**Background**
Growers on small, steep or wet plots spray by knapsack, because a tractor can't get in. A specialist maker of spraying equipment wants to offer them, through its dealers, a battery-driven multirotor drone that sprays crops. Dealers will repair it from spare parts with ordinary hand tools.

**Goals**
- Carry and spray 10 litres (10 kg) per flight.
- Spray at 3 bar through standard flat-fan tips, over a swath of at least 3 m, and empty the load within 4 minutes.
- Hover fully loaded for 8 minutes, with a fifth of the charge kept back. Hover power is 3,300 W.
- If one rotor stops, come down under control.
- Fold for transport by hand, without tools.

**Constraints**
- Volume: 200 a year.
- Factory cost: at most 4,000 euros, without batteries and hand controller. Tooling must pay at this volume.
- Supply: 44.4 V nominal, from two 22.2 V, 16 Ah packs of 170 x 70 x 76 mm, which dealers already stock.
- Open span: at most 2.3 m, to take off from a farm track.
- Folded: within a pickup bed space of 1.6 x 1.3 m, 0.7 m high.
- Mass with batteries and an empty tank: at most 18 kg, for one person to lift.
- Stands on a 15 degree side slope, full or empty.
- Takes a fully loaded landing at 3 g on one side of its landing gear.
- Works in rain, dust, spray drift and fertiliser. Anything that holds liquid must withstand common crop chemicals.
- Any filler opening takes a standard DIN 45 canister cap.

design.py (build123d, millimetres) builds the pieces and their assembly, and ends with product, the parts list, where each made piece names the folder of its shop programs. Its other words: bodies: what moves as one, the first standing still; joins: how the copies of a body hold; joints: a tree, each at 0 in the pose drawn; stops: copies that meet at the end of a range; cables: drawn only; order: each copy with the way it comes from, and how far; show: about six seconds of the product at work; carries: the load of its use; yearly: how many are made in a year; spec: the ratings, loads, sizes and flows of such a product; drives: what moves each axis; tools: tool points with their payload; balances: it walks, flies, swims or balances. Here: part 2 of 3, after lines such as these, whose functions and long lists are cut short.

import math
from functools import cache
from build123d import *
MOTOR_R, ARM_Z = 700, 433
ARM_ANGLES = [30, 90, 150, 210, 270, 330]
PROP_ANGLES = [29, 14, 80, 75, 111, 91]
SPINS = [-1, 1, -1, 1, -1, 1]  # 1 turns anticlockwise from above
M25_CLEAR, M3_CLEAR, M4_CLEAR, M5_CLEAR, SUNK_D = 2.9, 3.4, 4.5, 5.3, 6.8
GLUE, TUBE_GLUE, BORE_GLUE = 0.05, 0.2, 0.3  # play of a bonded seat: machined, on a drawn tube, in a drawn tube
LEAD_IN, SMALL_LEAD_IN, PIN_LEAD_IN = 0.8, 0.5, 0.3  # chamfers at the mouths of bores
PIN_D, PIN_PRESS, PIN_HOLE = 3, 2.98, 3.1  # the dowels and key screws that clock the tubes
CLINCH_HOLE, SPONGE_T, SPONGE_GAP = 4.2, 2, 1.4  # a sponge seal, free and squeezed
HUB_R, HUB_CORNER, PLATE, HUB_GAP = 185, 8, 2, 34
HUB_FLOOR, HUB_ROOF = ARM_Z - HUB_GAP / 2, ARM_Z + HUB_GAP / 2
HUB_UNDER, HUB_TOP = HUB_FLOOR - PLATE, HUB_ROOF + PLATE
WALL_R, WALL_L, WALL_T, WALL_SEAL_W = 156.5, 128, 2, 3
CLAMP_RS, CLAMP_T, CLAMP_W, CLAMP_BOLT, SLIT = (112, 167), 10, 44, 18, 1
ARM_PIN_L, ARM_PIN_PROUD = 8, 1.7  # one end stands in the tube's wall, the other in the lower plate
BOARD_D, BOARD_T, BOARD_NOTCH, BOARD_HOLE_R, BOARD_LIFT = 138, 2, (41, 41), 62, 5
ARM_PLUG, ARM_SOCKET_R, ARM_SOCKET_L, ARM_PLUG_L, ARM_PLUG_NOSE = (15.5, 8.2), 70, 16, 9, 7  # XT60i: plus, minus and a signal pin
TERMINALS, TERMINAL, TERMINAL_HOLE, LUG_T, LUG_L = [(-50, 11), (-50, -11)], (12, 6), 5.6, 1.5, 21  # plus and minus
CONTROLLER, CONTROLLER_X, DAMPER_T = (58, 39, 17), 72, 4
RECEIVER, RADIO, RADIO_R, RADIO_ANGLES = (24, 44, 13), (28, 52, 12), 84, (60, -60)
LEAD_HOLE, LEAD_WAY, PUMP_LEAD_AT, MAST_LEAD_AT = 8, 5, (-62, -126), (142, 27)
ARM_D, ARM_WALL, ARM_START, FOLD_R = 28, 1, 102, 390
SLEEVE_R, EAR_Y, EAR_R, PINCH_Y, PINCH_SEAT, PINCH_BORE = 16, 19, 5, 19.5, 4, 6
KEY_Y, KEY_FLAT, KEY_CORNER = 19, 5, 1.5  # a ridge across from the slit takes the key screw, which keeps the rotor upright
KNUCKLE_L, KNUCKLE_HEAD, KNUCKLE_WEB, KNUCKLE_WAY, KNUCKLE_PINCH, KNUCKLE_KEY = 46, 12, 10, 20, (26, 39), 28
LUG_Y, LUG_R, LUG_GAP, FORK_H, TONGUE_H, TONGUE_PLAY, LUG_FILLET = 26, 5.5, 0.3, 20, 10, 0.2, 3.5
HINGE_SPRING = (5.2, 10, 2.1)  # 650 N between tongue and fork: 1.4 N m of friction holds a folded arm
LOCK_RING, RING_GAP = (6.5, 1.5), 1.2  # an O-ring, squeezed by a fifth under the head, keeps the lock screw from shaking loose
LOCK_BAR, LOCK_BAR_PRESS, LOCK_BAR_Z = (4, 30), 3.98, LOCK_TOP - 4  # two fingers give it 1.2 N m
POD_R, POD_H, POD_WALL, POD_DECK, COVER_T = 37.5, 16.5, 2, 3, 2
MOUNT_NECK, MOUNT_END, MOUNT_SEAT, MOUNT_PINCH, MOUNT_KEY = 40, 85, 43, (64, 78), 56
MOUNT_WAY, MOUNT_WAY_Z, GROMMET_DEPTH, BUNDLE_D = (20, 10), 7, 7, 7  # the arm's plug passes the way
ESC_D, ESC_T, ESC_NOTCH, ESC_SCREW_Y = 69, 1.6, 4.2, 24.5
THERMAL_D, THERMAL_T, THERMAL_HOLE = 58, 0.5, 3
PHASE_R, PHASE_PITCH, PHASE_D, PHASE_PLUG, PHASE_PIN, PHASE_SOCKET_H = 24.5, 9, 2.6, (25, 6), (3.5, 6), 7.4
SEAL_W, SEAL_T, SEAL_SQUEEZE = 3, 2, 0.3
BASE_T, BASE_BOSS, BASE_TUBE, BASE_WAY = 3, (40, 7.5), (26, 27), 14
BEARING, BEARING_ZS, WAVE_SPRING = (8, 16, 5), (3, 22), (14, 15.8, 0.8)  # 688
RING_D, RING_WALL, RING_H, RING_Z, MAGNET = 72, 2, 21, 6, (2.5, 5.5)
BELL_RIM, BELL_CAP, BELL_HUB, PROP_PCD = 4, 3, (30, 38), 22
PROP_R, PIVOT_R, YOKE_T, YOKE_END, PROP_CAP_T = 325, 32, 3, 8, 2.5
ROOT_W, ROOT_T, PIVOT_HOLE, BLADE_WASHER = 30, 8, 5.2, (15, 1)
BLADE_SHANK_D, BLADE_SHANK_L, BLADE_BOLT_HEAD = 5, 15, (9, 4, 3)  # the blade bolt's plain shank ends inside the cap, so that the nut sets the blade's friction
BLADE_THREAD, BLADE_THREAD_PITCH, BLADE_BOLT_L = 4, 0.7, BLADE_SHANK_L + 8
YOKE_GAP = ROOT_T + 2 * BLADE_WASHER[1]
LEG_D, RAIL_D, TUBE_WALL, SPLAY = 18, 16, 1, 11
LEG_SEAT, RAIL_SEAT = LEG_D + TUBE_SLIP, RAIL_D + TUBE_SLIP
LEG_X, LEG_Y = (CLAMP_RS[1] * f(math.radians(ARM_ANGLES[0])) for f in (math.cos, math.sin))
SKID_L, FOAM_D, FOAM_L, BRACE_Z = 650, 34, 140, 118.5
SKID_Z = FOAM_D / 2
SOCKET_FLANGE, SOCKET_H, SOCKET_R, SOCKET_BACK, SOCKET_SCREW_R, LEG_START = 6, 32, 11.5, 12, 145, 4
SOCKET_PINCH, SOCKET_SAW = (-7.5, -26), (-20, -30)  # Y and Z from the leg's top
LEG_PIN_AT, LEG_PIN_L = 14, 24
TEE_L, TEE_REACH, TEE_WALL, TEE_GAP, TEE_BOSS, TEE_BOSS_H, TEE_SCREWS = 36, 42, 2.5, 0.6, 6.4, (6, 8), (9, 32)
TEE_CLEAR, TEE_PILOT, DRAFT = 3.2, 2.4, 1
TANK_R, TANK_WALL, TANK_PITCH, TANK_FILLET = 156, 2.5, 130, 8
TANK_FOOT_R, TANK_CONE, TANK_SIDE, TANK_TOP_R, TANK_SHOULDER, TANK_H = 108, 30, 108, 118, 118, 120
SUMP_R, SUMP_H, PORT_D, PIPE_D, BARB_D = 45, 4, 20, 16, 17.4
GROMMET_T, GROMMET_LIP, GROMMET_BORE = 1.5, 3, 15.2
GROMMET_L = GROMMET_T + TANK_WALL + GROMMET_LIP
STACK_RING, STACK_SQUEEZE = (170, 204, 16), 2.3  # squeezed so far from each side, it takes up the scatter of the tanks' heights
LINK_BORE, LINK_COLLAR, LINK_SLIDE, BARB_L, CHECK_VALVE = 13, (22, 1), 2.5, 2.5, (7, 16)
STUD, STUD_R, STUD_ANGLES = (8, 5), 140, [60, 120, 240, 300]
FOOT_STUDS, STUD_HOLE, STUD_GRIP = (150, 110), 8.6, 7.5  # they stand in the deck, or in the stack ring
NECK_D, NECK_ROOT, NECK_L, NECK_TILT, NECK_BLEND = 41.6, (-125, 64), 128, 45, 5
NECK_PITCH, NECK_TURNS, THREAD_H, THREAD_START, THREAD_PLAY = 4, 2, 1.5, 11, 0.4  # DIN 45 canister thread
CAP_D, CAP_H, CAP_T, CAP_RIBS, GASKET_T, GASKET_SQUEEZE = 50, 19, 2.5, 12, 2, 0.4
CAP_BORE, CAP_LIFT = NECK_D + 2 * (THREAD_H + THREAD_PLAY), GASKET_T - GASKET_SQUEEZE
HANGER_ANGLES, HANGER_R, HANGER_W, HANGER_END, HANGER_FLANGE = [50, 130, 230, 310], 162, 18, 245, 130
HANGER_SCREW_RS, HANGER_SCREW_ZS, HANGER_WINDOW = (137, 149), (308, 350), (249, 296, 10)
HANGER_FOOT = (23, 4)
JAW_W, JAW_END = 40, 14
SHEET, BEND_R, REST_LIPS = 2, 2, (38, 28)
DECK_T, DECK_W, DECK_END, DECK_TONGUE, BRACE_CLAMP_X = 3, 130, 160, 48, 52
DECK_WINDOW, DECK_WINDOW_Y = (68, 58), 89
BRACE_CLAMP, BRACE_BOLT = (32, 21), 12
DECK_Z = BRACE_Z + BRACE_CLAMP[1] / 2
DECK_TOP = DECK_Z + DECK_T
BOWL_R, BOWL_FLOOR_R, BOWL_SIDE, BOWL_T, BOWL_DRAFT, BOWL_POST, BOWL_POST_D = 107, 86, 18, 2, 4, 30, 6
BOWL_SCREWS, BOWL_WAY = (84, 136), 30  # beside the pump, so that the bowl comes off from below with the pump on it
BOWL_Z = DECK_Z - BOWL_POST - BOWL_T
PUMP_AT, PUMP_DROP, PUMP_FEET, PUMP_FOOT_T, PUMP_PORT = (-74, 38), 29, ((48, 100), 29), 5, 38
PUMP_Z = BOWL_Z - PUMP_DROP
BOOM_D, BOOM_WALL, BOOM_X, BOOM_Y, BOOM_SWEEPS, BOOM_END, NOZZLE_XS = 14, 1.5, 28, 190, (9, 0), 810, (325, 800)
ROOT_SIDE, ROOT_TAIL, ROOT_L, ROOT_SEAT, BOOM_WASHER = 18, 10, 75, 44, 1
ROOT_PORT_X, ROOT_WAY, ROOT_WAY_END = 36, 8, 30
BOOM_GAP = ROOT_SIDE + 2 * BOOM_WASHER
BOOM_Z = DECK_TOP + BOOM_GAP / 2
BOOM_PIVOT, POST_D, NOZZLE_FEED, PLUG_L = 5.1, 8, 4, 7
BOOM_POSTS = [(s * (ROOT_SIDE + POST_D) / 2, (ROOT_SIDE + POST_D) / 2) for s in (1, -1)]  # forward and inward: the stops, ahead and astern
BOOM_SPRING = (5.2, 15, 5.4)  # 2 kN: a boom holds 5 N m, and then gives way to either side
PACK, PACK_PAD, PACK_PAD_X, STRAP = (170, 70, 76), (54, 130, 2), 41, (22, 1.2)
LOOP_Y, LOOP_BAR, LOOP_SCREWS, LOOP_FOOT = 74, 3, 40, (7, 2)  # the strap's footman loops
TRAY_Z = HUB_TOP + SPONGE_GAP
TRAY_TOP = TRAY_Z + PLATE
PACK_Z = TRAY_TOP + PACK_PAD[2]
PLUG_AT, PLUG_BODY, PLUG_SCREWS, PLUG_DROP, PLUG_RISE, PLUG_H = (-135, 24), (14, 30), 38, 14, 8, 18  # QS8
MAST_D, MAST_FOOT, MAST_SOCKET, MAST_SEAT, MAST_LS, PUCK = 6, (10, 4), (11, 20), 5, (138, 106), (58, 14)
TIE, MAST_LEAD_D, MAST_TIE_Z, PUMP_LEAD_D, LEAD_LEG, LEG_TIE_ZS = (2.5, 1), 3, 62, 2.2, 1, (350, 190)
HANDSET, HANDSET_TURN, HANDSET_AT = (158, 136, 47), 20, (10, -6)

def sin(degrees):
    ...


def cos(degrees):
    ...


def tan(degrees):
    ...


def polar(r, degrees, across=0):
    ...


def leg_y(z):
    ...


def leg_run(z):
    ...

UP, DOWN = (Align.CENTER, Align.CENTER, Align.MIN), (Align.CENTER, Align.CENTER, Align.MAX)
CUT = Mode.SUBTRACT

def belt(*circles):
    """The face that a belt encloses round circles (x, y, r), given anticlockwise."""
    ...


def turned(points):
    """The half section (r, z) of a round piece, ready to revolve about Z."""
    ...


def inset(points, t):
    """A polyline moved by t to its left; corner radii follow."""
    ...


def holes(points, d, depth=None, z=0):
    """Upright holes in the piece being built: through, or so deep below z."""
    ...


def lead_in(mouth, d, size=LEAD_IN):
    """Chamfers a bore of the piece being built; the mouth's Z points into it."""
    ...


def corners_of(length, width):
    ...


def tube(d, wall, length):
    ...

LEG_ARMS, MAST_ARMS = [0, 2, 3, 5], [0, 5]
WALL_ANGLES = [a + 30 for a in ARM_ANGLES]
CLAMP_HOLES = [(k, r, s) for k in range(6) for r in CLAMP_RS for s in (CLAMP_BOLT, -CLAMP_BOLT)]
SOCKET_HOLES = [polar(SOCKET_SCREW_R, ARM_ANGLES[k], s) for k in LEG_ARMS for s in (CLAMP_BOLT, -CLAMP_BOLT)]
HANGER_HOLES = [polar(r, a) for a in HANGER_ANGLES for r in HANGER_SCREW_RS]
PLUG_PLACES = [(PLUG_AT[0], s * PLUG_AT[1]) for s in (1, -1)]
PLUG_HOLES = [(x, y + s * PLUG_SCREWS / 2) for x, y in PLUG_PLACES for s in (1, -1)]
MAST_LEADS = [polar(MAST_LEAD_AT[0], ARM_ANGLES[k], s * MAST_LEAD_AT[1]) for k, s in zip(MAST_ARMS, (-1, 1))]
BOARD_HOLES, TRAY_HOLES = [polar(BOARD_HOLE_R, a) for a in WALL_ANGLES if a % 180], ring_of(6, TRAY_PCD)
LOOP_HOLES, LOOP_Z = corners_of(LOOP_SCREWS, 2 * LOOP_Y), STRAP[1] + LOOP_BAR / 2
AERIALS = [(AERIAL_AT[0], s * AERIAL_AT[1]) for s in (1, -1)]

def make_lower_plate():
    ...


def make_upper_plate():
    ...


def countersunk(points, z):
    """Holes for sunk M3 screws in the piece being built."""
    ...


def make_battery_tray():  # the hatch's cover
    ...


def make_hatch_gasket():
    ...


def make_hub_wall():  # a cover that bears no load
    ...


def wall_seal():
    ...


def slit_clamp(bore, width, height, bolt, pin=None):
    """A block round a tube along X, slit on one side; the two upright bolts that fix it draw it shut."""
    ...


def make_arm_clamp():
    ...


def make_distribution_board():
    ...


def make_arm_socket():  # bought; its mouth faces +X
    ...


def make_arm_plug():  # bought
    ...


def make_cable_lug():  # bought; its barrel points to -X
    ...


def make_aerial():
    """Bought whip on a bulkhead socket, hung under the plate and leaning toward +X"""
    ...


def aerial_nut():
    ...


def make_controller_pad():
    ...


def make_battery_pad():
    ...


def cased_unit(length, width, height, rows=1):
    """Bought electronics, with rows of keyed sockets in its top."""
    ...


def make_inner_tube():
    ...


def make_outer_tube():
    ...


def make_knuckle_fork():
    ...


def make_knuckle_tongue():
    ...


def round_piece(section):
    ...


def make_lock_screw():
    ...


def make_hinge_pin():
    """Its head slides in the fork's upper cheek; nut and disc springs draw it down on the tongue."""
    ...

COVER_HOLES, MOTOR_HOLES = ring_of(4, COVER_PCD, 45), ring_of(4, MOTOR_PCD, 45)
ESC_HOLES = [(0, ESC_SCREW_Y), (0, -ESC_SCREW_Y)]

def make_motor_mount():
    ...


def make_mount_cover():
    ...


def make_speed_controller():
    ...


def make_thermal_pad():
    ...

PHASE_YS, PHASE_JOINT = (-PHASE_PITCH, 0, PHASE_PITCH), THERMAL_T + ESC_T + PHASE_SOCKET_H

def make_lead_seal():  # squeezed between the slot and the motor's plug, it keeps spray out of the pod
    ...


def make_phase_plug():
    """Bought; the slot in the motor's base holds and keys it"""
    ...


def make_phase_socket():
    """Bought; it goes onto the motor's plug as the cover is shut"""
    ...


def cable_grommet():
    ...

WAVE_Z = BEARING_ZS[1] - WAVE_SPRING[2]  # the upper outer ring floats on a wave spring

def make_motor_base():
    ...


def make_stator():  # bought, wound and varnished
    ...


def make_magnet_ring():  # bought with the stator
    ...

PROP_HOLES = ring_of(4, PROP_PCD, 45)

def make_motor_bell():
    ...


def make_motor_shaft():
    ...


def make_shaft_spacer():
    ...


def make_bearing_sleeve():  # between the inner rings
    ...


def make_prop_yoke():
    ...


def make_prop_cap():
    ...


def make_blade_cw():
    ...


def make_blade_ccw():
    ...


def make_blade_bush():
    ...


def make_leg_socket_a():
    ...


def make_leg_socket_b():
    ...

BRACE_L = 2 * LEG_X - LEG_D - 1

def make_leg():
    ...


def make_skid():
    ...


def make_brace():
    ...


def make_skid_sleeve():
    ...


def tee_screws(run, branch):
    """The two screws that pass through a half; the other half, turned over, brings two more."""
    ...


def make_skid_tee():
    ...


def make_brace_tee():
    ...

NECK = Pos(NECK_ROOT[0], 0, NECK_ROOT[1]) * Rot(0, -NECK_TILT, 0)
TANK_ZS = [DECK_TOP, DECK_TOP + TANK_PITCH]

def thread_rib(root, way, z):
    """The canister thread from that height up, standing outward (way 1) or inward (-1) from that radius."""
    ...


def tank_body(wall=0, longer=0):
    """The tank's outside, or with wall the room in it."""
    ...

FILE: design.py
def make_tank():
    with BuildPart() as tank:
        add(tank_body())
        add(tank_body(TANK_WALL, 1), mode=CUT)
        holes([(0, 0)], PORT_D)
    return tank.part


def make_filler_cap():
    """Bought; its origin is the inside of its top."""
    with BuildPart() as cap:
        with Locations((0, 0, CAP_T)):
            Cone(CAP_D / 2 + CAP_H * tan(DRAFT), CAP_D / 2, CAP_H, align=DOWN)
        chamfer(cap.edges().group_by(Axis.Z)[-1], 1)
        with PolarLocations(CAP_D / 2 - 0.3, CAP_RIBS), Locations((0, 0, CAP_T - CAP_H)):
            Cone(1.8, 1.4, CAP_H - 2, align=UP)
        holes([(0, 0)], CAP_BORE, CAP_H)
        add(thread_rib(CAP_BORE / 2, -1, -CAP_LIFT - THREAD_START - 1.5))
    return cap.part


GASKET_D, GASKET_BORE = CAP_BORE + 0.2, 35


def make_cap_gasket():
    return washer(GASKET_BORE, GASKET_D, GASKET_T)


STUD_SECTION = [(0, 0), (STUD[0] / 2, 0), (STUD[0] / 2, STUD[1] - 1), (STUD[0] / 2 - 1, STUD[1]), (0, STUD[1])]
LINK_DROP = TANK_PITCH - TANK_H - SUMP_H - 2 * GROMMET_T + GROMMET_L + LINK_SLIDE
LINK_UPPER, LINK_LOWER = ([(PIPE_D / 2 - 0.5, s * (z + BARB_L)), (BARB_D / 2, s * z), (PIPE_D / 2, s * z), (PIPE_D / 2, face), (LINK_COLLAR[0] / 2, face)]
                          for s, z, face in ((1, GROMMET_L, 0), (-1, LINK_DROP, -LINK_COLLAR[1])))
LINK_SEAT = (LINK_BORE / 2 - 1, LINK_UPPER[0][1] - CHECK_VALVE[1])


def make_link_pipe():
    """Barbed at both ends: fast in the upper tank's grommet, free to slide in the lower's. Its check valve holds the upper tank's head
    until the pump draws, so that either cap can come off a full machine"""
    return round_piece([(LINK_BORE / 2, LINK_UPPER[0][1]), *LINK_UPPER, *LINK_LOWER[::-1], (LINK_SEAT[0], LINK_LOWER[0][1]), LINK_SEAT, (LINK_BORE / 2, LINK_SEAT[1])])


def make_tank_stud():
    """Spin-welded on: the shoulder's studs flank the jaws, the foot's locate what lies under them."""
    return round_piece(STUD_SECTION)


def make_stack_ring():
    with BuildPart() as ring:
        add(washer(*STACK_RING))
        holes(corners_of(*FOOT_STUDS), STUD_GRIP)
    return ring.part


def bent_strip(line):
    """A strip's edge view (r, z), from the line of its inner face, which bends to the left."""
    inner = [line[0], *[(*p, BEND_R) for p in line[1:-1]], line[-1]]
    return turned(inner + inset(inner, -SHEET)[::-1])


HANGER_LINE = [(HANGER_R, HANGER_END), (HANGER_R, HUB_UNDER - SHEET), (HANGER_FLANGE, HUB_UNDER - SHEET)]


def make_hanger():
    low, high, width = HANGER_WINDOW
    with BuildPart() as hanger:
        extrude(bent_strip(HANGER_LINE), HANGER_W / 2, both=True)
        with Locations((HANGER_R + SHEET / 2, 0, HANGER_END)):
            Box(SHEET, *HANGER_FOOT, align=UP)
        with BuildSketch(Plane.YZ.offset(HANGER_R)):
            with Locations((0, (low + high) / 2)):
                RectangleRounded(width, high - low, 2)
            with Locations(*[(0, z) for z in HANGER_SCREW_ZS]):
                Circle(M3_CLEAR / 2)
        extrude(amount=SHEET, mode=CUT)
        holes([(r, 0) for r in HANGER_SCREW_RS], CLINCH_HOLE)
    return hanger.part


CONE_SLOPE = math.degrees(math.atan(TANK_CONE / (TANK_R - TANK_FOOT_R)))
SHOULDER_SLOPE = math.degrees(math.atan((TANK_SHOULDER - TANK_SIDE) / (TANK_R - TANK_TOP_R)))
REST_R = HANGER_R - SHEET
REST_LOW = TANK_ZS[1] + TANK_CONE + (REST_R - TANK_R) * tan(CONE_SLOPE)
REST_HIGH = TANK_ZS[1] + TANK_SIDE - (REST_R - TANK_R) * tan(SHOULDER_SLOPE)
REST_LINE = [(REST_R - REST_LIPS[0] * cos(CONE_SLOPE), REST_LOW - REST_LIPS[0] * sin(CONE_SLOPE)), (REST_R, REST_LOW), (REST_R, REST_HIGH),
             (REST_R - REST_LIPS[1] * cos(SHOULDER_SLOPE), REST_HIGH + REST_LIPS[1] * sin(SHOULDER_SLOPE))]


def make_tank_jaw():
    """Centres the upper tank by its cone, holds the stack down by its shoulder, and keys it by the stud beside its wide end."""
    with BuildPart() as jaw:
        extrude(bent_strip(REST_LINE), HANGER_W / 2, both=True)
        with Locations(Pos(REST_LINE[-1][0], 0, REST_LINE[-1][1]) * Rot(0, SHOULDER_SLOPE, 0)):
            Box(JAW_END, JAW_W, SHEET, align=(Align.MIN, Align.CENTER, Align.MIN))
        with BuildSketch(Plane.YZ.offset(REST_R)):
            with Locations(*[(0, z) for z in HANGER_SCREW_ZS]):
                Circle(CLINCH_HOLE / 2)
        extrude(amount=SHEET, mode=CUT)
    return jaw.part


# ---- Cradle

BRACE_Y = leg_y(BRACE_Z)
BRACE_CLAMPS = corners_of(2 * BRACE_CLAMP_X, 2 * BRACE_Y)
BRACE_HOLES = [(x, y + s * BRACE_BOLT) for x, y in BRACE_CLAMPS for s in (1, -1)]
BOWL_HOLES = corners_of(*BOWL_SCREWS)
PUMP_HOLES = [(PUMP_AT[0] + x, PUMP_AT[1] + s * PUMP_FEET[1]) for x in PUMP_FEET[0] for s in (1, -1)]
BOOM_SIDES = [-1, 1]
POST_HOLES = [(BOOM_X + x, s * (BOOM_Y - y)) for s in BOOM_SIDES for x, y in BOOM_POSTS]


def make_deck():
    with BuildPart() as deck:
        with BuildSketch() as plan:
            Circle(TANK_FOOT_R)
            RectangleRounded(DECK_W, 2 * DECK_END, 6)
            with Locations((BOOM_X, 0)):
                RectangleRounded(DECK_TONGUE, 2 * BOOM_Y + 24, 11)
            fillet([v for v in plan.vertices() if abs(math.hypot(v.X, v.Y) - TANK_FOOT_R) < 0.01 and abs(v.Y) > 1
                    or abs(abs(v.X - BOOM_X) - DECK_TONGUE / 2) < 0.01 and abs(abs(v.Y) - DECK_END) < 0.01], 5)
            Circle(SUMP_R + 1, mode=CUT)
            with Locations((0, DECK_WINDOW_Y), (0, -DECK_WINDOW_Y)):
                RectangleRounded(*DECK_WINDOW, 10, mode=CUT)
        extrude(amount=DECK_T)
        holes(corners_of(*FOOT_STUDS), STUD_HOLE)
        holes(BRACE_HOLES, M3_CLEAR)
        holes(POST_HOLES, M4_CLEAR)
        holes([(BOOM_X, s * BOOM_Y) for s in BOOM_SIDES], M5_CLEAR)
        countersunk(BOWL_HOLES, DECK_T)
    return deck.part


def make_brace_clamp():
    return slit_clamp(RAIL_SEAT, *BRACE_CLAMP, BRACE_BOLT)


BOWL_H = BOWL_POST + BOWL_T - 1
BOWL_SECTION = [(0, 0), (BOWL_FLOOR_R, 0, 8), (BOWL_R - BOWL_SIDE * tan(BOWL_DRAFT), BOWL_H - BOWL_SIDE, 8), (BOWL_R + 2 * tan(BOWL_DRAFT), BOWL_H + 2)]


def make_bowl():
    with BuildPart() as bowl:
        revolve(turned(BOWL_SECTION + inset(BOWL_SECTION, BOWL_T)[::-1]), Axis.Z)
        split(bisect_by=Plane.XY.offset(BOWL_H), keep=Keep.BOTTOM)
        holes([(0, 0)], BOWL_WAY)
        holes(BOWL_HOLES, M3_CLEAR)
        holes(PUMP_HOLES, M4_CLEAR)
    return bowl.part


def make_pump():
    """Bought diaphragm pump, hung feet up; its origin lies on its axis between the two ports."""
    with BuildPart() as pump:
        with BuildSketch(Plane.YZ.offset(24)):
            Circle(22)
        extrude(amount=88)
        fillet(pump.edges().group_by(Axis.X)[-1], 4)
        with BuildSketch(Plane.YZ.offset(-20)):
            RectangleRounded(48, 46, 9)
        extrude(amount=44)
        with BuildSketch(Plane.YZ.offset(-20)):  # pressure switch
            RectangleRounded(30, 30, 4)
        extrude(amount=-32)
        with Locations(Plane.YZ.offset(-20)), GridLocations(37, 35, 2, 2):
            Cylinder(3, 4)
        Cylinder(8, 2 * PUMP_PORT - 24, rotation=(90, 0, 0))
        Cylinder(9, PUMP_PORT, rotation=(90, 0, 0), align=UP)  # push-in port for 12 mm hose
        with BuildSketch(Plane.XY.offset(PUMP_DROP)):
            with Locations(*[(x, 0) for x in PUMP_FEET[0]]):
                SlotCenterToCenter(2 * PUMP_FEET[1], 14, rotation=90)
        extrude(amount=-PUMP_FOOT_T)
        with Locations(*[(x, 0, 17) for x in PUMP_FEET[0]]):
            Box(14, 24, PUMP_DROP - 18, align=UP)
        holes([(x, s * PUMP_FEET[1]) for x in PUMP_FEET[0] for s in (1, -1)], M4_CLEAR)
        Cylinder(3.5, 2 * PUMP_PORT, rotation=(90, 0, 0), mode=CUT)
        with Locations((0, PUMP_PORT - 12, 0)):
            Cylinder(5, 10, rotation=(90, 0, 0), align=UP, mode=CUT)
        with Locations((12, 0, 0)):
            Cylinder(4.03, 110, rotation=(0, 90, 0), align=UP, mode=CUT)
        with Locations((39.9, 0, 0)):
            Cylinder(14.5, 50.2, rotation=(0, 90, 0), align=UP, mode=CUT)
    return pump.part


def make_pump_rotor():
    with BuildPart() as rotor:
        with Locations((12.5, 0, 0)):
            Cylinder(4, 99, rotation=(0, 90, 0), align=UP)
        with Locations((40, 0, 0)):
            Cylinder(14, 50, rotation=(0, 90, 0), align=UP)
    return rotor.part


BRANCH_YS, BRANCH_L = (12, 27), 22


def make_pump_branch():
    """Bought push-in branch elbow; its M10 x 1 stud points to -Y, its two 8 mm hoses leave toward +X."""
    with BuildPart() as branch:
        Cylinder(5, 8, rotation=(90, 0, 0), align=UP)
        Cylinder(7.5, BRANCH_YS[1] + 8, rotation=(-90, 0, 0), align=UP)
        with Locations(*[(0, y, 0) for y in BRANCH_YS]):
            Cylinder(6.5, BRANCH_L, rotation=(0, 90, 0), align=UP)
            Cylinder(2.5, BRANCH_L, rotation=(0, 90, 0), align=UP, mode=CUT)
        with Locations((0, BRANCH_YS[1] + 4, 0)):
            Cylinder(3, 50, rotation=(90, 0, 0), align=UP, mode=CUT)
    return branch.part


STRAINER_DROP = DECK_TOP - SUMP_H - GROMMET_T - PUMP_Z
SPIGOT = [(PIPE_D / 2, 0), (PIPE_D / 2, GROMMET_L), (BARB_D / 2, GROMMET_L), (PIPE_D / 2 - 0.5, GROMMET_L + BARB_L), (0, GROMMET_L + BARB_L)]


def make_strainer():
    """Bought: its barbed spigot plugs into the tank's grommet, its push-in port points to -Y."""
    with BuildPart() as strainer:
        revolve(turned([*SPIGOT[::-1], (13, 0), (13, -STRAINER_DROP - 10), (14.5, -STRAINER_DROP - 10), (14.5, -STRAINER_DROP - 18), (0, -STRAINER_DROP - 18)]), Axis.Z)
        with Locations((0, 0, -STRAINER_DROP)):
            Cylinder(9, 26, rotation=(90, 0, 0), align=UP)
            Cylinder(4, 26, rotation=(90, 0, 0), align=UP, mode=CUT)
        holes([(0, 0)], 12, STRAINER_DROP + 18, SPIGOT[-1][1])
    return strainer.part


def make_grommet():
    """Bought top-hat grommet; its flange lies on z = 0 and its lip snaps behind the wall."""
    r, bore, lip = PORT_D / 2, GROMMET_BORE / 2, -TANK_WALL
    return round_piece([(bore, GROMMET_T), (r + 5, GROMMET_T), (r + 5, 0), (r, 0), (r, lip), (r + 0.8, lip), (r - 0.5, lip - GROMMET_LIP), (bore, lip - GROMMET_LIP)])


def make_breather():
    with BuildPart() as breather:
        revolve(turned([(0, 9), (10, 9, 3), (11, 0), *[(r, -z) for r, z in SPIGOT]]), Axis.Z)
        holes([(0, 0)], 3)
    return breather.part


# ---- Boom

def make_boom_root():
    with BuildPart() as root:
        with BuildSketch():
            with Locations((-ROOT_TAIL, 0)):
                RectangleRounded(ROOT_TAIL + ROOT_L, ROOT_SIDE, 1.5, align=(Align.MIN, Align.CENTER))
        extrude(amount=ROOT_SIDE / 2, both=True)
        with BuildSketch(Plane.YZ.offset(ROOT_SEAT)):
            Circle((BOOM_D + TUBE_GLUE) / 2)
        extrude(amount=ROOT_L, mode=CUT)
        lead_in(Pos(ROOT_L, 0, 0) * Rot(0, -90, 0), BOOM_D + TUBE_GLUE, SMALL_LEAD_IN)
        with BuildSketch(Plane.YZ.offset(ROOT_WAY_END)):
            Circle(ROOT_WAY / 2)
        extrude(amount=ROOT_L, mode=CUT)
        holes([(ROOT_PORT_X, 0)], 6, ROOT_SIDE / 2)  # M6 for the hose fitting
        holes([(0, 0)], BOOM_PIVOT)
    return root.part


def make_boom_tube():
    with BuildPart() as piece:
        add(tube(BOOM_D, BOOM_WALL, BOOM_END - ROOT_SEAT))
        with Locations(*[(0, 0, x - ROOT_SEAT) for x in NOZZLE_XS]):
            Cylinder(NOZZLE_FEED / 2, BOOM_D, rotation=(0, 90, 0), align=UP, mode=CUT)
    return piece.part


PLUG_R = (BOOM_D - 2 * BOOM_WALL - BORE_GLUE) / 2
PLUG_SECTION = [(0, -PLUG_L), (PLUG_R - 0.5, -PLUG_L), (PLUG_R, 0.5 - PLUG_L), (PLUG_R, 0), (BOOM_D / 2, 0), (BOOM_D / 2, 1.5), (BOOM_D / 2 - 0.5, 2), (0, 2)]


def make_boom_plug():
    return round_piece(PLUG_SECTION)


def make_boom_plate():
    with BuildPart() as plate:
        extrude(belt((0, 0, 12), (*BOOM_POSTS[0], 7), (*BOOM_POSTS[1], 7)), DECK_T, dir=(0, 0, 1))
        holes([(0, 0)], M5_CLEAR)
        holes(BOOM_POSTS, M4_CLEAR)
    return plate.part


INLET_L = 18


def make_boom_inlet():
    """Bought push-in fitting, M6 to 8 mm hose."""
    with BuildPart() as inlet:
        Cylinder(3, 5, align=UP)
        with BuildSketch():
            RegularPolygon(6, 6, major_radius=False)
        extrude(amount=-8)
        Cylinder(5.8, INLET_L, align=DOWN)
        holes([(0, 0)], 3.5)
    return inlet.part


SADDLE_W, SADDLE_SCREW, SADDLE_EAR, NOZZLE_DROP = 16, 11.5, 5, 46


def saddle(way):
    with BuildPart(mode=Mode.PRIVATE) as half:
        Cylinder(BOOM_D / 2 + 3, SADDLE_W, rotation=(0, 90, 0))
        with BuildSketch():
            SlotCenterToCenter(2 * SADDLE_SCREW, 8, rotation=90)
        extrude(amount=way * (SADDLE_EAR + 1.5 - 1.5 * way))
        split(bisect_by=Plane.XY.offset(way * 0.4), keep=Keep.TOP if way > 0 else Keep.BOTTOM)
    return half.part


def make_nozzle_body():
    """Bought wet-boom nozzle body, with its anti-drip diaphragm toward +X."""
    with BuildPart() as body:
        add(saddle(-1))
        with Locations((0, 0, -BOOM_D / 2)):
            Cylinder(7.5, NOZZLE_DROP + 8 - BOOM_D / 2, align=DOWN)
        with BuildSketch(Plane.YZ.offset(10)):
            with Locations((0, -32)):
                Circle(11.5)
                with PolarLocations(12.3, 12):
                    Circle(1.5, mode=CUT)
        extrude(amount=15)
        with Locations((0, 0, -32)):
            Cylinder(7, 28, rotation=(0, 90, 0), align=UP)
        Cylinder(BOOM_D / 2, 2 * SADDLE_W, rotation=(0, 90, 0), mode=CUT)
        holes([(0, 0)], NOZZLE_FEED)
        holes([(0, SADDLE_SCREW), (0, -SADDLE_SCREW)], 3)
    return body.part


def make_nozzle_strap():
    with BuildPart() as strap:
        add(saddle(1))
        Cylinder(BOOM_D / 2, 2 * SADDLE_W, rotation=(0, 90, 0), mode=CUT)
        holes([(0, SADDLE_SCREW), (0, -SADDLE_SCREW)], M3_CLEAR)
    return strap.part


def make_nozzle_cap():
    """Bought quarter-turn cap; the slot of its tip spreads the fan along the boom."""
    with BuildPart() as cap:
        revolve(turned([(7.5, 0), (10.5, 0), (10.5, -12), (8, -17), (5, -17), (5, -22, 2), (0.6, -22), (0.6, -18), (2, -16), (2, -8), (7.5, -8)]), Axis.Z)
        with Locations((0, 11, -6), (0, -11, -6)):
            Box(4, 4, 12)
        with Locations((0, 0, -22)):
            Box(12, 1.2, 3, mode=CUT)
    return cap.part


# ---- Batteries, masts and transmitter

def make_battery():
    with BuildPart() as pack:
        Box(*PACK, align=UP)
        fillet(pack.edges(), 4)
    return pack.part


def make_strap():
    """Round the packs and the bars of both footman loops."""
    top, corner = PACK_PAD[2] + PACK[2] - 4, 4
    circles = [(-LOOP_Y, LOOP_Z, LOOP_BAR / 2), (LOOP_Y, LOOP_Z, LOOP_BAR / 2), (PACK[1] - corner, top, corner), (corner - PACK[1], top, corner)]
    with BuildPart() as strap:
        with BuildSketch(Plane.YZ):
            for t, mode in ((STRAP[1], Mode.ADD), (0, CUT)):
                add(belt(*[(y, z, r + t) for y, z, r in circles]), mode=mode)
        extrude(amount=STRAP[0] / 2, both=True)
    return strap.part


def make_footman_loop():  # bought
    (width, height), post = LOOP_FOOT, STRAP[0] / 2 + LOOP_BAR
    with BuildPart() as loop:
        for s in (1, -1):
            extrude(belt((s * LOOP_SCREWS / 2, 0, width / 2), (s * post, 0, LOOP_BAR / 2 + 0.5)), height, dir=(0, 0, 1))
        with Locations((post, 0, 0), (-post, 0, 0)):
            Cylinder(LOOP_BAR / 2 + 0.3, LOOP_Z + LOOP_BAR / 2 + 0.3, align=UP)
        with Locations((0, 0, LOOP_Z)):
            Cylinder(LOOP_BAR / 2, 2 * post, rotation=(0, 90, 0))
        holes([(s * LOOP_SCREWS / 2, 0) for s in (1, -1)], M3_CLEAR)
    return loop.part


def make_battery_socket():
    """Bought QS8 panel socket; its flange seals under the plate."""
    with BuildPart() as socket:
        with BuildSketch():
            RectangleRounded(PLUG_BODY[0] + 4, PLUG_SCREWS + 8, 4)
        extrude(amount=-4)
        with BuildSketch(Plane.XY.offset(-PLUG_DROP)):
            RectangleRounded(*PLUG_BODY, 1.5)
        extrude(amount=PLUG_DROP + PLUG_RISE)
        with BuildSketch(Plane.XY.offset(PLUG_RISE)):
            RectangleRounded(PLUG_BODY[0] - 2, PLUG_BODY[1] - 2, 1)
        extrude(amount=-11, mode=CUT)
        holes([(0, PLUG_SCREWS / 2), (0, -PLUG_SCREWS / 2)], 2.5)
    return socket.part


def make_battery_plug():
    with BuildPart() as plug:
        with BuildSketch():
            RectangleRounded(*PLUG_BODY, 1.5)
        extrude(amount=PLUG_H)
        with BuildSketch():
            RectangleRounded(PLUG_BODY[0] - 1.94, PLUG_BODY[1] - 1.94, 1)
        extrude(amount=-10)
    return plug.part


def make_mast_foot():
    with BuildPart() as foot:
        extrude(belt((0, CLAMP_BOLT, MAST_FOOT[0] / 2), (0, 0, MAST_SOCKET[0] / 2 + 1), (0, -CLAMP_BOLT, MAST_FOOT[0] / 2), (0, 0, MAST_SOCKET[0] / 2 + 1)),
                MAST_FOOT[1], dir=(0, 0, 1))
        Cylinder(MAST_SOCKET[0] / 2, MAST_SOCKET[1], align=UP)
        holes([(0, 0)], MAST_D + TUBE_GLUE, MAST_SOCKET[1] - MAST_SEAT, MAST_SOCKET[1])
        lead_in(Pos(0, 0, MAST_SOCKET[1]) * Rot(180, 0, 0), MAST_D + TUBE_GLUE, SMALL_LEAD_IN)
        holes([(0, CLAMP_BOLT), (0, -CLAMP_BOLT)], M3_CLEAR)
    return foot.part


def mast(length):
    with BuildPart() as rod:
        Cylinder(MAST_D / 2, length, align=UP)
    return rod.part


def make_tall_mast():
    return mast(MAST_LS[0])


def make_short_mast():
    return mast(MAST_LS[1])


def make_puck():
    r, bore = PUCK[0] / 2, (MAST_D + TUBE_GLUE) / 2
    return round_piece([(0, 0), (bore, 0), (bore, -10), (5.5, -10), (6.5, 2), (r - 2, 2, 2), (r, PUCK[1] - 2, 2), (r / 2, PUCK[1], 40), (0, PUCK[1])])


def make_transmitter():
    """Bought; it lies on its back, the screen toward -X and the aerial toward +X."""
    length, width, height = HANDSET
    stick, feet = (26, 40), 2
    with BuildPart() as handset:
        for z, less in ((0, 40), (0.2, 14), (0.45, 0), (0.75, 4), (1, 22)):
            with BuildSketch(Plane.XY.offset(feet + z * height)):
                RectangleRounded(length - less, width - less, 38 - less / 2)
        loft()
        with GridLocations(84, 64, 2, 2):
            Cylinder(7, feet + 1, align=UP)
        top = feet + height
        with BuildSketch(Plane.XY.offset(top)):
            with Locations((-42, 0)):
                RectangleRounded(34, 76, 3)
        extrude(amount=-1.5, mode=CUT)
        holes([(stick[0], stick[1] - 4), (stick[0], 4 - stick[1])], 42, 7, top)
        with Locations((stick[0], stick[1] - 4, top - 7), (stick[0], 4 - stick[1], top - 7)):
            Cone(11, 3, 7, align=UP)
            Cylinder(2, 18, align=UP)
            with Locations((0, 0, 16)):
                Cylinder(4, 10, align=UP)
        with Locations((-10, 0, top), (-12, 46, top), (-12, -46, top)):
            Cylinder(5, 6)
        with Locations(*[(60, y, top - 4) for y in (-46, -30, 30, 46)]):
            Cone(2.5, 2, 18, align=UP)
        with Locations((length / 2 - 8, 0, top - 14)):
            Cylinder(7, 24, rotation=(0, 90, 0), align=UP)
            with Locations((17, 0, 0)):
                Cone(4.5, 3.5, 78, rotation=(90, 0, 0), align=UP)
    return handset.part


# ---- Standard parts

CAP_HEADS = {2.5: (4.5, 2.5, 2), 3: (5.5, 3, 2.5), 4: (7, 4, 3), 5: (8.5, 5, 4)}  # across, high, key
BUTTON_HEADS = {2.5: (4.7, 1.4, 1.5), 3: (5.7, 1.65, 2), 4: (7.6, 2.2, 2.5), 5: (9.5, 2.75, 3)}
LOCK_NUTS = {2.5: (5, 2, 2.75), 3: (5.5, 2.4, 4), 4: (7, 3.2, 5), 5: (8, 4.7, 6.2)}  # across flats, hexagon, high


def screw(d, length, head, key):
    with BuildPart() as piece:
        revolve(turned([(0, -length), (0.38 * d, -length), (d / 2, 0.12 * d - length), *head, (0, head[-1][1])]), Axis.Z)
        with BuildSketch(Plane.XY.offset(head[-1][1])):
            RegularPolygon(key / 2, 6, major_radius=False)
        extrude(amount=-0.4 * d, mode=CUT)
    return piece.part


@cache
def cap_screw(d, length):
    w, h, key = CAP_HEADS[d]
    return screw(d, length, [(d / 2, 0), (w / 2, 0), (w / 2, 0.9 * h), (0.45 * w, h)], key)


@cache
def button_screw(d, length):
    w, h, key = BUTTON_HEADS[d]
    return screw(d, length, [(d / 2, 0), (w / 2, 0), (w / 2, 0.15 * h), (0.42 * w, 0.55 * h), (0.25 * w, h)], key)


def shoulder_screw():
    w, h, key = BLADE_BOLT_HEAD
    shank = [(BLADE_THREAD / 2, -BLADE_SHANK_L), (BLADE_SHANK_D / 2, -BLADE_SHANK_L), (BLADE_SHANK_D / 2, 0)]
    return screw(BLADE_THREAD, BLADE_BOLT_L, [*shank, (w / 2, 0), (w / 2, 0.9 * h), (0.45 * w, h)], key)


def sunk_screw(length):
    return screw(3, length, [(1.5, -1.86), (3.36, 0)], 2)


def tapping_screw(length):
    return screw(2.9, length, [(1.45, 0), (2.75, 0), (2.75, 1.4), (1.8, 2.4)], 2)


@cache
def lock_nut(d):
    flats, hexagon, height = LOCK_NUTS[d]
    with BuildPart() as nut:
        with BuildSketch():
            RegularPolygon(flats / 2, 6, major_radius=False)
        extrude(amount=hexagon)
        Cylinder(0.45 * flats, height, align=UP)
        holes([(0, 0)], d)
    return nut.part


def washer(bore, d, t):
    return tube(d, (d - bore) / 2, t)


def dowel(d, length):
    return round_piece([(0, 0), (0.4 * d, 0), (d / 2, 0.1 * d), (d / 2, length - 0.1 * d), (0.4 * d, length), (0, length)])


def clinch_nut():
    return round_piece([(1.5, -0.9), (2.1, -0.9), (2.1, 0), (3.15, 0), (3.15, 1.5), (1.5, 1.5)])


def o_ring(bore, cord):
    with BuildPart() as ring:
        Torus((bore + cord) / 2, cord / 2)
    return ring.part


def plate_grommet():
    bore, r, flange = LEAD_WAY / 2, LEAD_HOLE / 2, 1.5
    return round_piece([(bore, -flange), (r + flange, -flange), (r + flange, 0), (r, 0), (r, PLATE), (r + flange, PLATE), (r + flange, PLATE + flange), (bore, PLATE + flange)])


def cable_tie(d, leads):
    """Round a tube and the leads that lie against its +X side"""
    with BuildPart() as tie:
        with BuildSketch():
            for t, mode in ((TIE[1], Mode.ADD), (0, CUT)):
                add(belt((0, 0, d / 2 + t), ((d + leads) / 2, 0, leads / 2 + t)), mode=mode)
        extrude(amount=TIE[0] / 2, both=True)
        with Locations((d / 2 + leads + TIE[1] / 2, 0, 0)):
            Box(3.5, 4.5, 4.5, align=(Align.MIN, Align.CENTER, Align.CENTER))
    return tie.part


def cable_grip():
    r = KNUCKLE_WAY / 2 + 0.2
    return round_piece([(BUNDLE_D / 2, -2), (r + 2, -2), (r + 2, 0), (r, 0), (r, 4), (BUNDLE_D / 2, 4)])


def cable_guide():
    """The arm's cable slides through its bell mouth as the arm folds"""
    r, bore, length = KNUCKLE_WAY / 2 + 0.02, BUNDLE_D / 2 + 1.5, KNUCKLE_WEB - 1
    return round_piece([(bore, -2, 1.5), (r + 2, -2), (r + 2, 0), (r, 0), (r, length), (bore, length, 4.5)])


def skid_plug():
    r = RAIL_D / 2 - TUBE_WALL + 0.3
    return round_piece([(0, -10), (r - 0.5, -10), (r, -9), (r, 0), (RAIL_D / 2 + 3, 0), (RAIL_D / 2 + 3, 4, 2.5), (0, 4)])


# ---- Places

FLIP, ALONG_X = Rot(180, 0, 0), Rot(0, 90, 0)
ARMS = [Rot(0, 0, a) * Pos(0, 0, ARM_Z) for a in ARM_ANGLES]
KNUCKLES = [arm * Pos(FOLD_R, 0, 0) for arm in ARMS]
MOUNTS = [arm * Pos(MOTOR_R, 0, 0) for arm in ARMS]
MOTORS = [mount * Pos(0, 0, POD_H) for mount in MOUNTS]
ROTORS = [motor * Rot(0, 0, p - a) for motor, p, a in zip(MOTORS, PROP_ANGLES, ARM_ANGLES)]
YOKE_Z = BELL_HUB[1]
PROP_CAP_Z = YOKE_Z + YOKE_T + YOKE_GAP
BLADES = [rotor * Rot(0, 0, a) * Pos(PIVOT_R, 0, PROP_CAP_Z - YOKE_GAP / 2) for rotor in ROTORS for a in (0, 180)]
PINCH_XS = [FOLD_R + s * x for s in (-1, 1) for x in KNUCKLE_PINCH] + [MOTOR_R - x for x in MOUNT_PINCH]
KEY_XS = [FOLD_R - KNUCKLE_KEY, FOLD_R + KNUCKLE_KEY, MOTOR_R - MOUNT_KEY]
PLAIN_BOLTS = [h for h in CLAMP_HOLES if h[0] not in MAST_ARMS or h[1] == CLAMP_RS[0]]
MAST_BOLTS = [h for h in CLAMP_HOLES if h not in PLAIN_BOLTS]
NUT_BOLTS = [h for h in CLAMP_HOLES if h[0] not in LEG_ARMS or h[1] == CLAMP_RS[0]]

MASTS = [ARMS[k] * Pos(CLAMP_RS[1], 0, HUB_TOP - ARM_Z) for k in MAST_ARMS]
SIDES = [Rot(0, 0, 0), Rot(0, 0, 180)]
HANDS = [1, 1, -1, -1]
SOCKETS = [side * Pos(hand * LEG_X, LEG_Y, HUB_UNDER) for hand, side in zip(HANDS, 2 * SIDES)]
LEG_SCREWS = [socket * Pos(hand * SOCKET_R, *SOCKET_PINCH) * Rot(0, hand * 90, 0) for hand, socket in zip(HANDS, SOCKETS)]
LEGS = [socket * Rot(SPLAY, 0, 0) for socket in SOCKETS]
SKIDS, BRACES = ([side * Pos(0, leg_y(z), z) * Rot(SPLAY, 0, 0) for side in SIDES] for z in (SKID_Z, BRACE_Z))
SKID_ENDS = [skid * Rot(0, way * 90, 0) * Pos(0, 0, SKID_L / 2) for skid in SKIDS for way in (1, -1)]
HALVES = [Rot(0, 0, 0), Rot(0, 180, 0)]
SKID_TEES = [leg * Pos(0, 0, -leg_run(SKID_Z)) * Rot(90, 0, 0) * half for leg in LEGS for half in HALVES]
BRACE_TEES = [leg * Pos(0, 0, -leg_run(BRACE_Z)) * Rot(90, 0, 0) * Rot(0, 0, hand * 90) * half for leg, hand in zip(LEGS, HANDS) for half in HALVES]
TEE_SCREW_PLACES = [tee * Pos(x, y, TEE_GAP / 2 + TEE_BOSS_H[0]) for tees, sizes in ((SKID_TEES, (RAIL_D, LEG_D)), (BRACE_TEES, (LEG_D, RAIL_D)))
                    for tee in tees for x, y in tee_screws(*sizes)]
MOUTHS = [Pos(0, 0, z) * NECK * Pos(0, 0, NECK_L) for z in TANK_ZS]
SHOULDER_STUDS = [Rot(0, 0, a) * Pos(STUD_R, 0, z + TANK_SIDE + (TANK_R - STUD_R) * tan(SHOULDER_SLOPE)) * Rot(0, SHOULDER_SLOPE, 0) for z in TANK_ZS for a in STUD_ANGLES]
LINK = Pos(0, 0, TANK_ZS[1] - SUMP_H - GROMMET_T)
HANGERS = [Rot(0, 0, a) for a in HANGER_ANGLES]
PUMP = Pos(*PUMP_AT, PUMP_Z)
BOOMS = [Pos(BOOM_X, s * BOOM_Y, BOOM_Z) * Rot(0, 0, s * (90 - sweep)) for s, sweep in zip(BOOM_SIDES, BOOM_SWEEPS)]
NOZZLES = [boom * Pos(x, 0, 0) for boom in BOOMS for x in NOZZLE_XS]
BOOM_PLATE_Z = DECK_TOP + BOOM_GAP
BOARD_Z = HUB_FLOOR + BOARD_LIFT
BOARD_TOP, ESC_TOP = BOARD_Z + BOARD_T, THERMAL_T + ESC_T
LUG_Z = BOARD_TOP + TERMINAL[1]
ARM_SOCKETS = [Rot(0, 0, a) * Pos(ARM_SOCKET_R, 0, BOARD_TOP + ARM_PLUG[1] / 2) for a in ARM_ANGLES]
RADIOS = [Rot(0, 0, a) * Pos(RADIO_R, 0, HUB_FLOOR) for a in RADIO_ANGLES]
WALLS = [Rot(0, 0, a) * Pos(WALL_R, 0, 0) for a in WALL_ANGLES]
MAST_TIES = [foot * Pos(0, 0, MAST_TIE_Z) * Rot(0, 0, 180) for foot in MASTS]
LEG_TIES = [LEGS[LEAD_LEG] * Pos(0, 0, -leg_run(z)) * Rot(0, 0, 180) for z in LEG_TIE_ZS]


def at(points, z, turn=Location()):
    return [Pos(x, y, z) * turn for x, y in points]


def clamp_points(bolts):
    return [polar(r, ARM_ANGLES[k], s) for k, r, s in bolts]


def each(piece, places, *within):
    """A copy at each place, or at each of the places within it."""
    return [place * inner * piece for place in places for inner in within or [Location()]]


if __name__ == "__main__":
    assembly = Compound(children=[
        Pos(0, 0, HUB_UNDER) * make_lower_plate(),  # Lower plate-1
        Pos(0, 0, HUB_ROOF) * make_upper_plate(),  # Upper plate-1
        *each(make_hub_wall(), WALLS, Pos(-WALL_T / 2, 0, HUB_FLOOR) * Plane.YZ.location),  # Hub wall
        *each(wall_seal(), WALLS, Pos(0, 0, HUB_ROOF)),  # Wall seal
        *each(make_arm_clamp(), ARMS, *[Pos(r, 0, 0) for r in CLAMP_RS]),  # Arm clamp
        *each(dowel(PIN_D, ARM_PIN_L), ARMS, *[Pos(r, 0, -HUB_GAP / 2 - ARM_PIN_PROUD) for r in CLAMP_RS]),  # Arm pin
        *each(cap_screw(3, 45), at(clamp_points(PLAIN_BOLTS), HUB_TOP)),  # Hub bolt
        *each(cap_screw(3, 50), at(clamp_points(MAST_BOLTS), HUB_TOP + MAST_FOOT[1])),  # Mast bolt
        *each(lock_nut(3), at(clamp_points(NUT_BOLTS), HUB_UNDER, FLIP)),  # Hub nut
        Pos(0, 0, BOARD_Z) * make_distribution_board(),  # Distribution board-1
        *each(washer(3.2, 7, BOARD_LIFT), at(BOARD_HOLES, HUB_FLOOR)),  # Board spacer
        *each(button_screw(3, 12), at(BOARD_HOLES, BOARD_TOP)),  # Board screw
        *each(make_arm_socket(), ARM_SOCKETS),  # Arm socket
        *each(make_arm_plug(), ARM_SOCKETS),  # Arm plug
        *each(washer(5, *TERMINAL), at(TERMINALS, BOARD_TOP)),  # Supply terminal
        *each(make_cable_lug(), at(TERMINALS, LUG_Z)),  # Cable lug
        *each(button_screw(5, 6), at(TERMINALS, LUG_Z + LUG_T)),  # Terminal screw
        *each(clinch_nut(), at(BOARD_HOLES, HUB_UNDER, FLIP) + at(TRAY_HOLES, HUB_ROOF, FLIP)),  # Plate nut
        *each(plate_grommet(), at([PUMP_LEAD_AT], HUB_UNDER) + at(MAST_LEADS, HUB_ROOF)),  # Plate grommet
        Pos(CONTROLLER_X, 0, HUB_FLOOR) * make_controller_pad(),  # Controller pad-1
        Pos(CONTROLLER_X, 0, HUB_FLOOR + DAMPER_T) * cased_unit(*CONTROLLER, 3),  # Flight controller-1
        RADIOS[0] * cased_unit(*RECEIVER),  # Receiver-1
        RADIOS[1] * cased_unit(*RADIO),  # Telemetry radio-1
        *each(make_aerial(), at(AERIALS, HUB_UNDER)),  # Aerial
        *each(aerial_nut(), at(AERIALS, HUB_FLOOR)),  # Aerial nut
        *each(make_inner_tube(), ARMS, Pos(ARM_START, 0, 0) * ALONG_X),  # Inner tube
        *each(make_knuckle_fork(), KNUCKLES),  # Knuckle fork
        *each(make_knuckle_tongue(), KNUCKLES),  # Knuckle tongue
        *each(make_hinge_pin(), KNUCKLES, Pos(0, -LUG_Y, TONGUE_H / 2)),  # Hinge pin
        *each(washer(*HINGE_SPRING), KNUCKLES, Pos(0, -LUG_Y, -FORK_H / 2) * FLIP),  # Hinge spring
        *each(lock_nut(5), KNUCKLES, Pos(0, -LUG_Y, -FORK_H / 2 - HINGE_SPRING[2]) * FLIP),  # Hinge nut
        *each(make_lock_screw(), KNUCKLES, Pos(0, LUG_Y, TONGUE_H / 2)),  # Lock screw
        *each(dowel(*LOCK_BAR), KNUCKLES, Pos(-LOCK_BAR[1] / 2, LUG_Y, TONGUE_H / 2 + LOCK_BAR_Z) * ALONG_X),  # Lock bar
        *each(o_ring(*LOCK_RING), KNUCKLES, Pos(0, LUG_Y, (FORK_H + RING_GAP) / 2)),  # Lock ring
        *each(cable_grip(), KNUCKLES, Pos(-KNUCKLE_WEB, 0, 0) * ALONG_X),  # Cable grip
        *each(cable_guide(), KNUCKLES, Pos(KNUCKLE_WEB, 0, 0) * Rot(0, -90, 0)),  # Cable guide
        *each(make_outer_tube(), KNUCKLES, Pos(KNUCKLE_WEB, 0, 0) * ALONG_X),  # Outer tube
        *each(cap_screw(3, 10), ARMS, *[Pos(x, -PINCH_Y, PINCH_SEAT) for x in PINCH_XS]),  # Pinch screw
        *each(button_screw(3, 8), ARMS, *[Pos(x, KEY_Y, 0) * Rot(-90, 0, 0) for x in KEY_XS]),  # Key screw
        *each(make_motor_mount(), MOUNTS),  # Motor mount
        *each(cable_grommet(), MOUNTS, Pos(-MOUNT_SEAT, 0, MOUNT_WAY_Z) * ALONG_X),  # Cable grommet
        *each(make_mount_cover(), MOUNTS, Pos(0, 0, -COVER_T)),  # Mount cover
        *each(button_screw(2.5, 8), MOUNTS, *at(COVER_HOLES, -COVER_T, FLIP)),  # Cover screw
        *each(make_thermal_pad(), MOUNTS),  # Thermal pad
        *each(make_speed_controller(), MOUNTS, Pos(0, 0, THERMAL_T)),  # Speed controller
        *each(button_screw(2.5, 8), MOUNTS, *at(ESC_HOLES, -COVER_T, FLIP)),  # Controller screw
        *each(lock_nut(2.5), MOUNTS, *at(ESC_HOLES, THERMAL_T + ESC_T)),  # Controller nut
        *each(make_lead_seal(), MOUNTS, Pos(PHASE_R, 0, POD_H - (POD_DECK + SEAL_T) / 2)),  # Lead seal
        *each(make_phase_socket(), MOUNTS, Pos(PHASE_R, 0, PHASE_JOINT)),  # Phase socket
        *each(make_phase_plug(), MOUNTS, Pos(PHASE_R, 0, PHASE_JOINT)),  # Phase plug
        *each(button_screw(4, 10), MOTORS, *at(MOTOR_HOLES, -POD_DECK, FLIP)),  # Motor screw
        *each(make_motor_base(), MOTORS),  # Motor base
        *each(make_stator(), MOTORS, Pos(0, 0, BASE_BOSS[1])),  # Stator
        *each(washer(11, BEARING[1], BEARING[2]), MOTORS, *[Pos(0, 0, z) for z in BEARING_ZS]),  # Bearing outer ring
        *each(washer(BEARING[0], 10.6, BEARING[2]), ROTORS, *[Pos(0, 0, z) for z in BEARING_ZS]),  # Bearing inner ring
        *each(washer(*WAVE_SPRING), MOTORS, Pos(0, 0, WAVE_Z)),  # Wave spring
        *each(make_bearing_sleeve(), ROTORS, Pos(0, 0, BEARING_ZS[0] + BEARING[2])),  # Bearing sleeve
        *each(make_motor_bell(), ROTORS),  # Motor bell
        *each(make_magnet_ring(), ROTORS, Pos(0, 0, RING_Z)),  # Magnet ring
        *each(make_motor_shaft(), ROTORS),  # Motor shaft
        *each(make_shaft_spacer(), ROTORS, Pos(0, 0, BASE_TUBE[1])),  # Shaft spacer
        *each(washer(M5_CLEAR, 10, 1), ROTORS, Pos(0, 0, BEARING_ZS[0] - 1)),  # Shaft washer
        *each(button_screw(5, 8), ROTORS, Pos(0, 0, BEARING_ZS[0] - 1) * FLIP),  # Shaft screw
        *each(make_prop_yoke(), ROTORS, Pos(0, 0, YOKE_Z)),  # Propeller yoke
        *each(make_prop_cap(), ROTORS, Pos(0, 0, PROP_CAP_Z)),  # Propeller cap
        *each(button_screw(3, 25), ROTORS, *at(PROP_HOLES, PROP_CAP_Z + PROP_CAP_T)),  # Propeller screw
        *each(make_blade_cw(), [b for k, b in enumerate(BLADES) if SPINS[k // 2] < 0]),  # Blade CW
        *each(make_blade_ccw(), [b for k, b in enumerate(BLADES) if SPINS[k // 2] > 0]),  # Blade CCW
        *each(make_blade_bush(), BLADES, Pos(0, 0, -ROOT_T / 2)),  # Blade bush
        *each(washer(M5_CLEAR, *BLADE_WASHER), BLADES, Pos(0, 0, -YOKE_GAP / 2), Pos(0, 0, ROOT_T / 2)),  # Blade washer
        *each(shoulder_screw(), BLADES, Pos(0, 0, -YOKE_GAP / 2 - YOKE_T) * FLIP),  # Blade bolt
        *each(lock_nut(BLADE_THREAD), BLADES, Pos(0, 0, YOKE_GAP / 2 + PROP_CAP_T)),  # Blade nut
        *each(make_leg_socket_a(), SOCKETS[:2]),  # Leg socket A
        *each(make_leg_socket_b(), SOCKETS[2:]),  # Leg socket B
        *each(button_screw(3, 8), at(SOCKET_HOLES, HUB_FLOOR)),  # Socket screw
        *each(cap_screw(3, 20), LEG_SCREWS),  # Leg screw
        *each(dowel(PIN_D, LEG_PIN_L), LEGS, Pos(-LEG_PIN_L / 2, 0, -LEG_PIN_AT) * ALONG_X),  # Leg pin
        *each(make_leg(), LEGS, Pos(0, 0, -LEG_START) * FLIP),  # Leg
        *each(make_skid(), SKIDS, Pos(-SKID_L / 2, 0, 0) * ALONG_X),  # Skid
        *each(make_brace(), BRACES, Pos(-BRACE_L / 2, 0, 0) * ALONG_X),  # Brace
        *each(make_skid_tee(), SKID_TEES),  # Skid tee
        *each(make_brace_tee(), BRACE_TEES),  # Brace tee
        *each(tapping_screw(13), TEE_SCREW_PLACES),  # Tee screw
        *each(make_skid_sleeve(), SKID_ENDS, FLIP),  # Skid sleeve
        *each(skid_plug(), SKID_ENDS),  # Skid plug
        *each(make_tank(), [Pos(0, 0, z) for z in TANK_ZS]),  # Tank
        *each(make_tank_stud(), SHOULDER_STUDS + [p for z in TANK_ZS for p in at(corners_of(*FOOT_STUDS), z, FLIP)]),  # Tank stud
        *each(make_filler_cap(), MOUTHS, Pos(0, 0, CAP_LIFT)),  # Filler cap
        *each(make_cap_gasket(), MOUTHS, Pos(0, 0, -GASKET_SQUEEZE)),  # Cap gasket
        *each(make_grommet(), [Pos(0, 0, z) for z in TANK_ZS], Pos(0, 0, -SUMP_H) * FLIP, Pos(0, 0, TANK_H)),  # Tank grommet
        LINK * make_link_pipe(),  # Link pipe-1
        LINK * Pos(0, 0, LINK_SEAT[1]) * washer(CHECK_VALVE[0], LINK_BORE + 0.1, CHECK_VALVE[1]),  # Check valve-1
        Pos(0, 0, TANK_ZS[1] + STACK_SQUEEZE - STACK_RING[2]) * make_stack_ring(),  # Stack ring-1
        Pos(0, 0, TANK_ZS[1] + TANK_H + GROMMET_T) * make_breather(),  # Breather-1
        Pos(0, 0, PUMP_Z + STRAINER_DROP) * make_strainer(),  # Strainer-1
        *each(make_hanger(), HANGERS),  # Hanger
        *each(make_tank_jaw(), HANGERS),  # Tank jaw
        *each(clinch_nut(), at(HANGER_HOLES, HUB_UNDER - SHEET, FLIP)),  # Hanger nut
        *each(button_screw(3, 8), at(HANGER_HOLES, HUB_FLOOR)),  # Hanger screw
        *each(clinch_nut(), HANGERS, *[Pos(REST_R, 0, z) * Rot(0, -90, 0) for z in HANGER_SCREW_ZS]),  # Jaw nut
        *each(button_screw(3, 6), HANGERS, *[Pos(HANGER_R + SHEET, 0, z) * ALONG_X for z in HANGER_SCREW_ZS]),  # Jaw screw
        Pos(0, 0, DECK_Z) * make_deck(),  # Deck-1
        *each(make_brace_clamp(), at(BRACE_CLAMPS, BRACE_Z)),  # Brace clamp
        *each(button_screw(3, 30), at(BRACE_HOLES, DECK_TOP)),  # Deck bolt
        *each(lock_nut(3), at(BRACE_HOLES, DECK_Z - BRACE_CLAMP[1], FLIP)),  # Deck nut
        Pos(0, 0, BOWL_Z) * make_bowl(),  # Bowl-1
        *each(washer(3, BOWL_POST_D, BOWL_POST), at(BOWL_HOLES, BOWL_Z + BOWL_T)),  # Bowl post
        *each(sunk_screw(10), at(BOWL_HOLES, DECK_TOP)),  # Deck screw
        *each(button_screw(3, 8), at(BOWL_HOLES, BOWL_Z, FLIP)),  # Bowl screw
        PUMP * make_pump(),  # Pump-1
        PUMP * make_pump_rotor(),  # Pump rotor-1
        PUMP * Pos(0, PUMP_PORT - 12, 0) * make_pump_branch(),  # Pump branch-1
        *each(button_screw(4, 14), at(PUMP_HOLES, BOWL_Z + BOWL_T)),  # Pump screw
        *each(lock_nut(4), at(PUMP_HOLES, BOWL_Z - PUMP_FOOT_T, FLIP)),  # Pump nut
        *each(make_boom_root(), BOOMS),  # Boom root
        *each(make_boom_tube(), BOOMS, Pos(ROOT_SEAT, 0, 0) * ALONG_X),  # Boom tube
        *each(make_boom_plug(), BOOMS, Pos(BOOM_END, 0, 0) * ALONG_X),  # Boom plug
        *each(make_boom_inlet(), BOOMS, Pos(ROOT_PORT_X, 0, -ROOT_SIDE / 2)),  # Boom inlet
        *each(make_boom_plate(), [Pos(BOOM_X, -BOOM_Y, BOOM_PLATE_Z), Pos(BOOM_X, BOOM_Y, BOOM_PLATE_Z + DECK_T) * FLIP]),  # Boom plate
        *each(washer(4, POST_D, BOOM_GAP), at(POST_HOLES, DECK_TOP)),  # Boom post
        *each(button_screw(4, 8), at(POST_HOLES, DECK_Z, FLIP) + at(POST_HOLES, BOOM_PLATE_Z + DECK_T)),  # Post screw
        *each(washer(M5_CLEAR, ROOT_SIDE, BOOM_WASHER), BOOMS, Pos(0, 0, -BOOM_GAP / 2), Pos(0, 0, ROOT_SIDE / 2)),  # Boom washer
        *each(button_screw(5, 40), BOOMS, Pos(0, 0, BOOM_GAP / 2 + DECK_T)),  # Boom bolt
        *each(washer(*BOOM_SPRING), BOOMS, Pos(0, 0, -BOOM_GAP / 2 - DECK_T) * FLIP),  # Boom spring
        *each(lock_nut(5), BOOMS, Pos(0, 0, -BOOM_GAP / 2 - DECK_T - BOOM_SPRING[2]) * FLIP),  # Boom nut
        *each(make_nozzle_body(), NOZZLES),  # Nozzle body
        *each(make_nozzle_strap(), NOZZLES),  # Nozzle strap
        *each(button_screw(3, 12), NOZZLES, Pos(0, SADDLE_SCREW, SADDLE_EAR), Pos(0, -SADDLE_SCREW, SADDLE_EAR)),  # Nozzle screw
        *each(make_nozzle_cap(), NOZZLES, Pos(0, 0, -NOZZLE_DROP)),  # Nozzle cap
        Pos(0, 0, TRAY_Z) * make_battery_tray(),  # Battery tray-1
        Pos(0, 0, TRAY_Z - SPONGE_T) * make_hatch_gasket(),  # Hatch gasket-1
        *each(button_screw(3, 8), at(TRAY_HOLES, TRAY_TOP)),  # Tray screw
        *each(make_footman_loop(), at([(0, LOOP_Y), (0, -LOOP_Y)], TRAY_TOP)),  # Footman loop
        *each(button_screw(3, 10), at(LOOP_HOLES, TRAY_TOP + LOOP_FOOT[1])),  # Loop screw
        *each(lock_nut(3), at(LOOP_HOLES, TRAY_Z, FLIP)),  # Loop nut
        *each(make_battery_pad(), at([(PACK_PAD_X, 0), (-PACK_PAD_X, 0)], TRAY_TOP)),  # Battery pad
        *each(make_battery(), [Pos(0, s * PACK[1] / 2, PACK_Z) for s in (1, -1)]),  # Battery
        Pos(0, 0, TRAY_TOP) * make_strap(),  # Battery strap-1
        *each(make_battery_socket(), at(PLUG_PLACES, HUB_ROOF)),  # Battery socket
        *each(button_screw(2.5, 6), at(PLUG_HOLES, HUB_TOP)),  # Plug screw
        *each(make_battery_plug(), at(PLUG_PLACES, HUB_ROOF + PLUG_RISE)),  # Battery plug
        *each(make_mast_foot(), MASTS),  # Mast foot
        MASTS[0] * Pos(0, 0, MAST_SEAT) * make_tall_mast(),  # Tall mast-1
        MASTS[1] * Pos(0, 0, MAST_SEAT) * make_short_mast(),  # Short mast-1
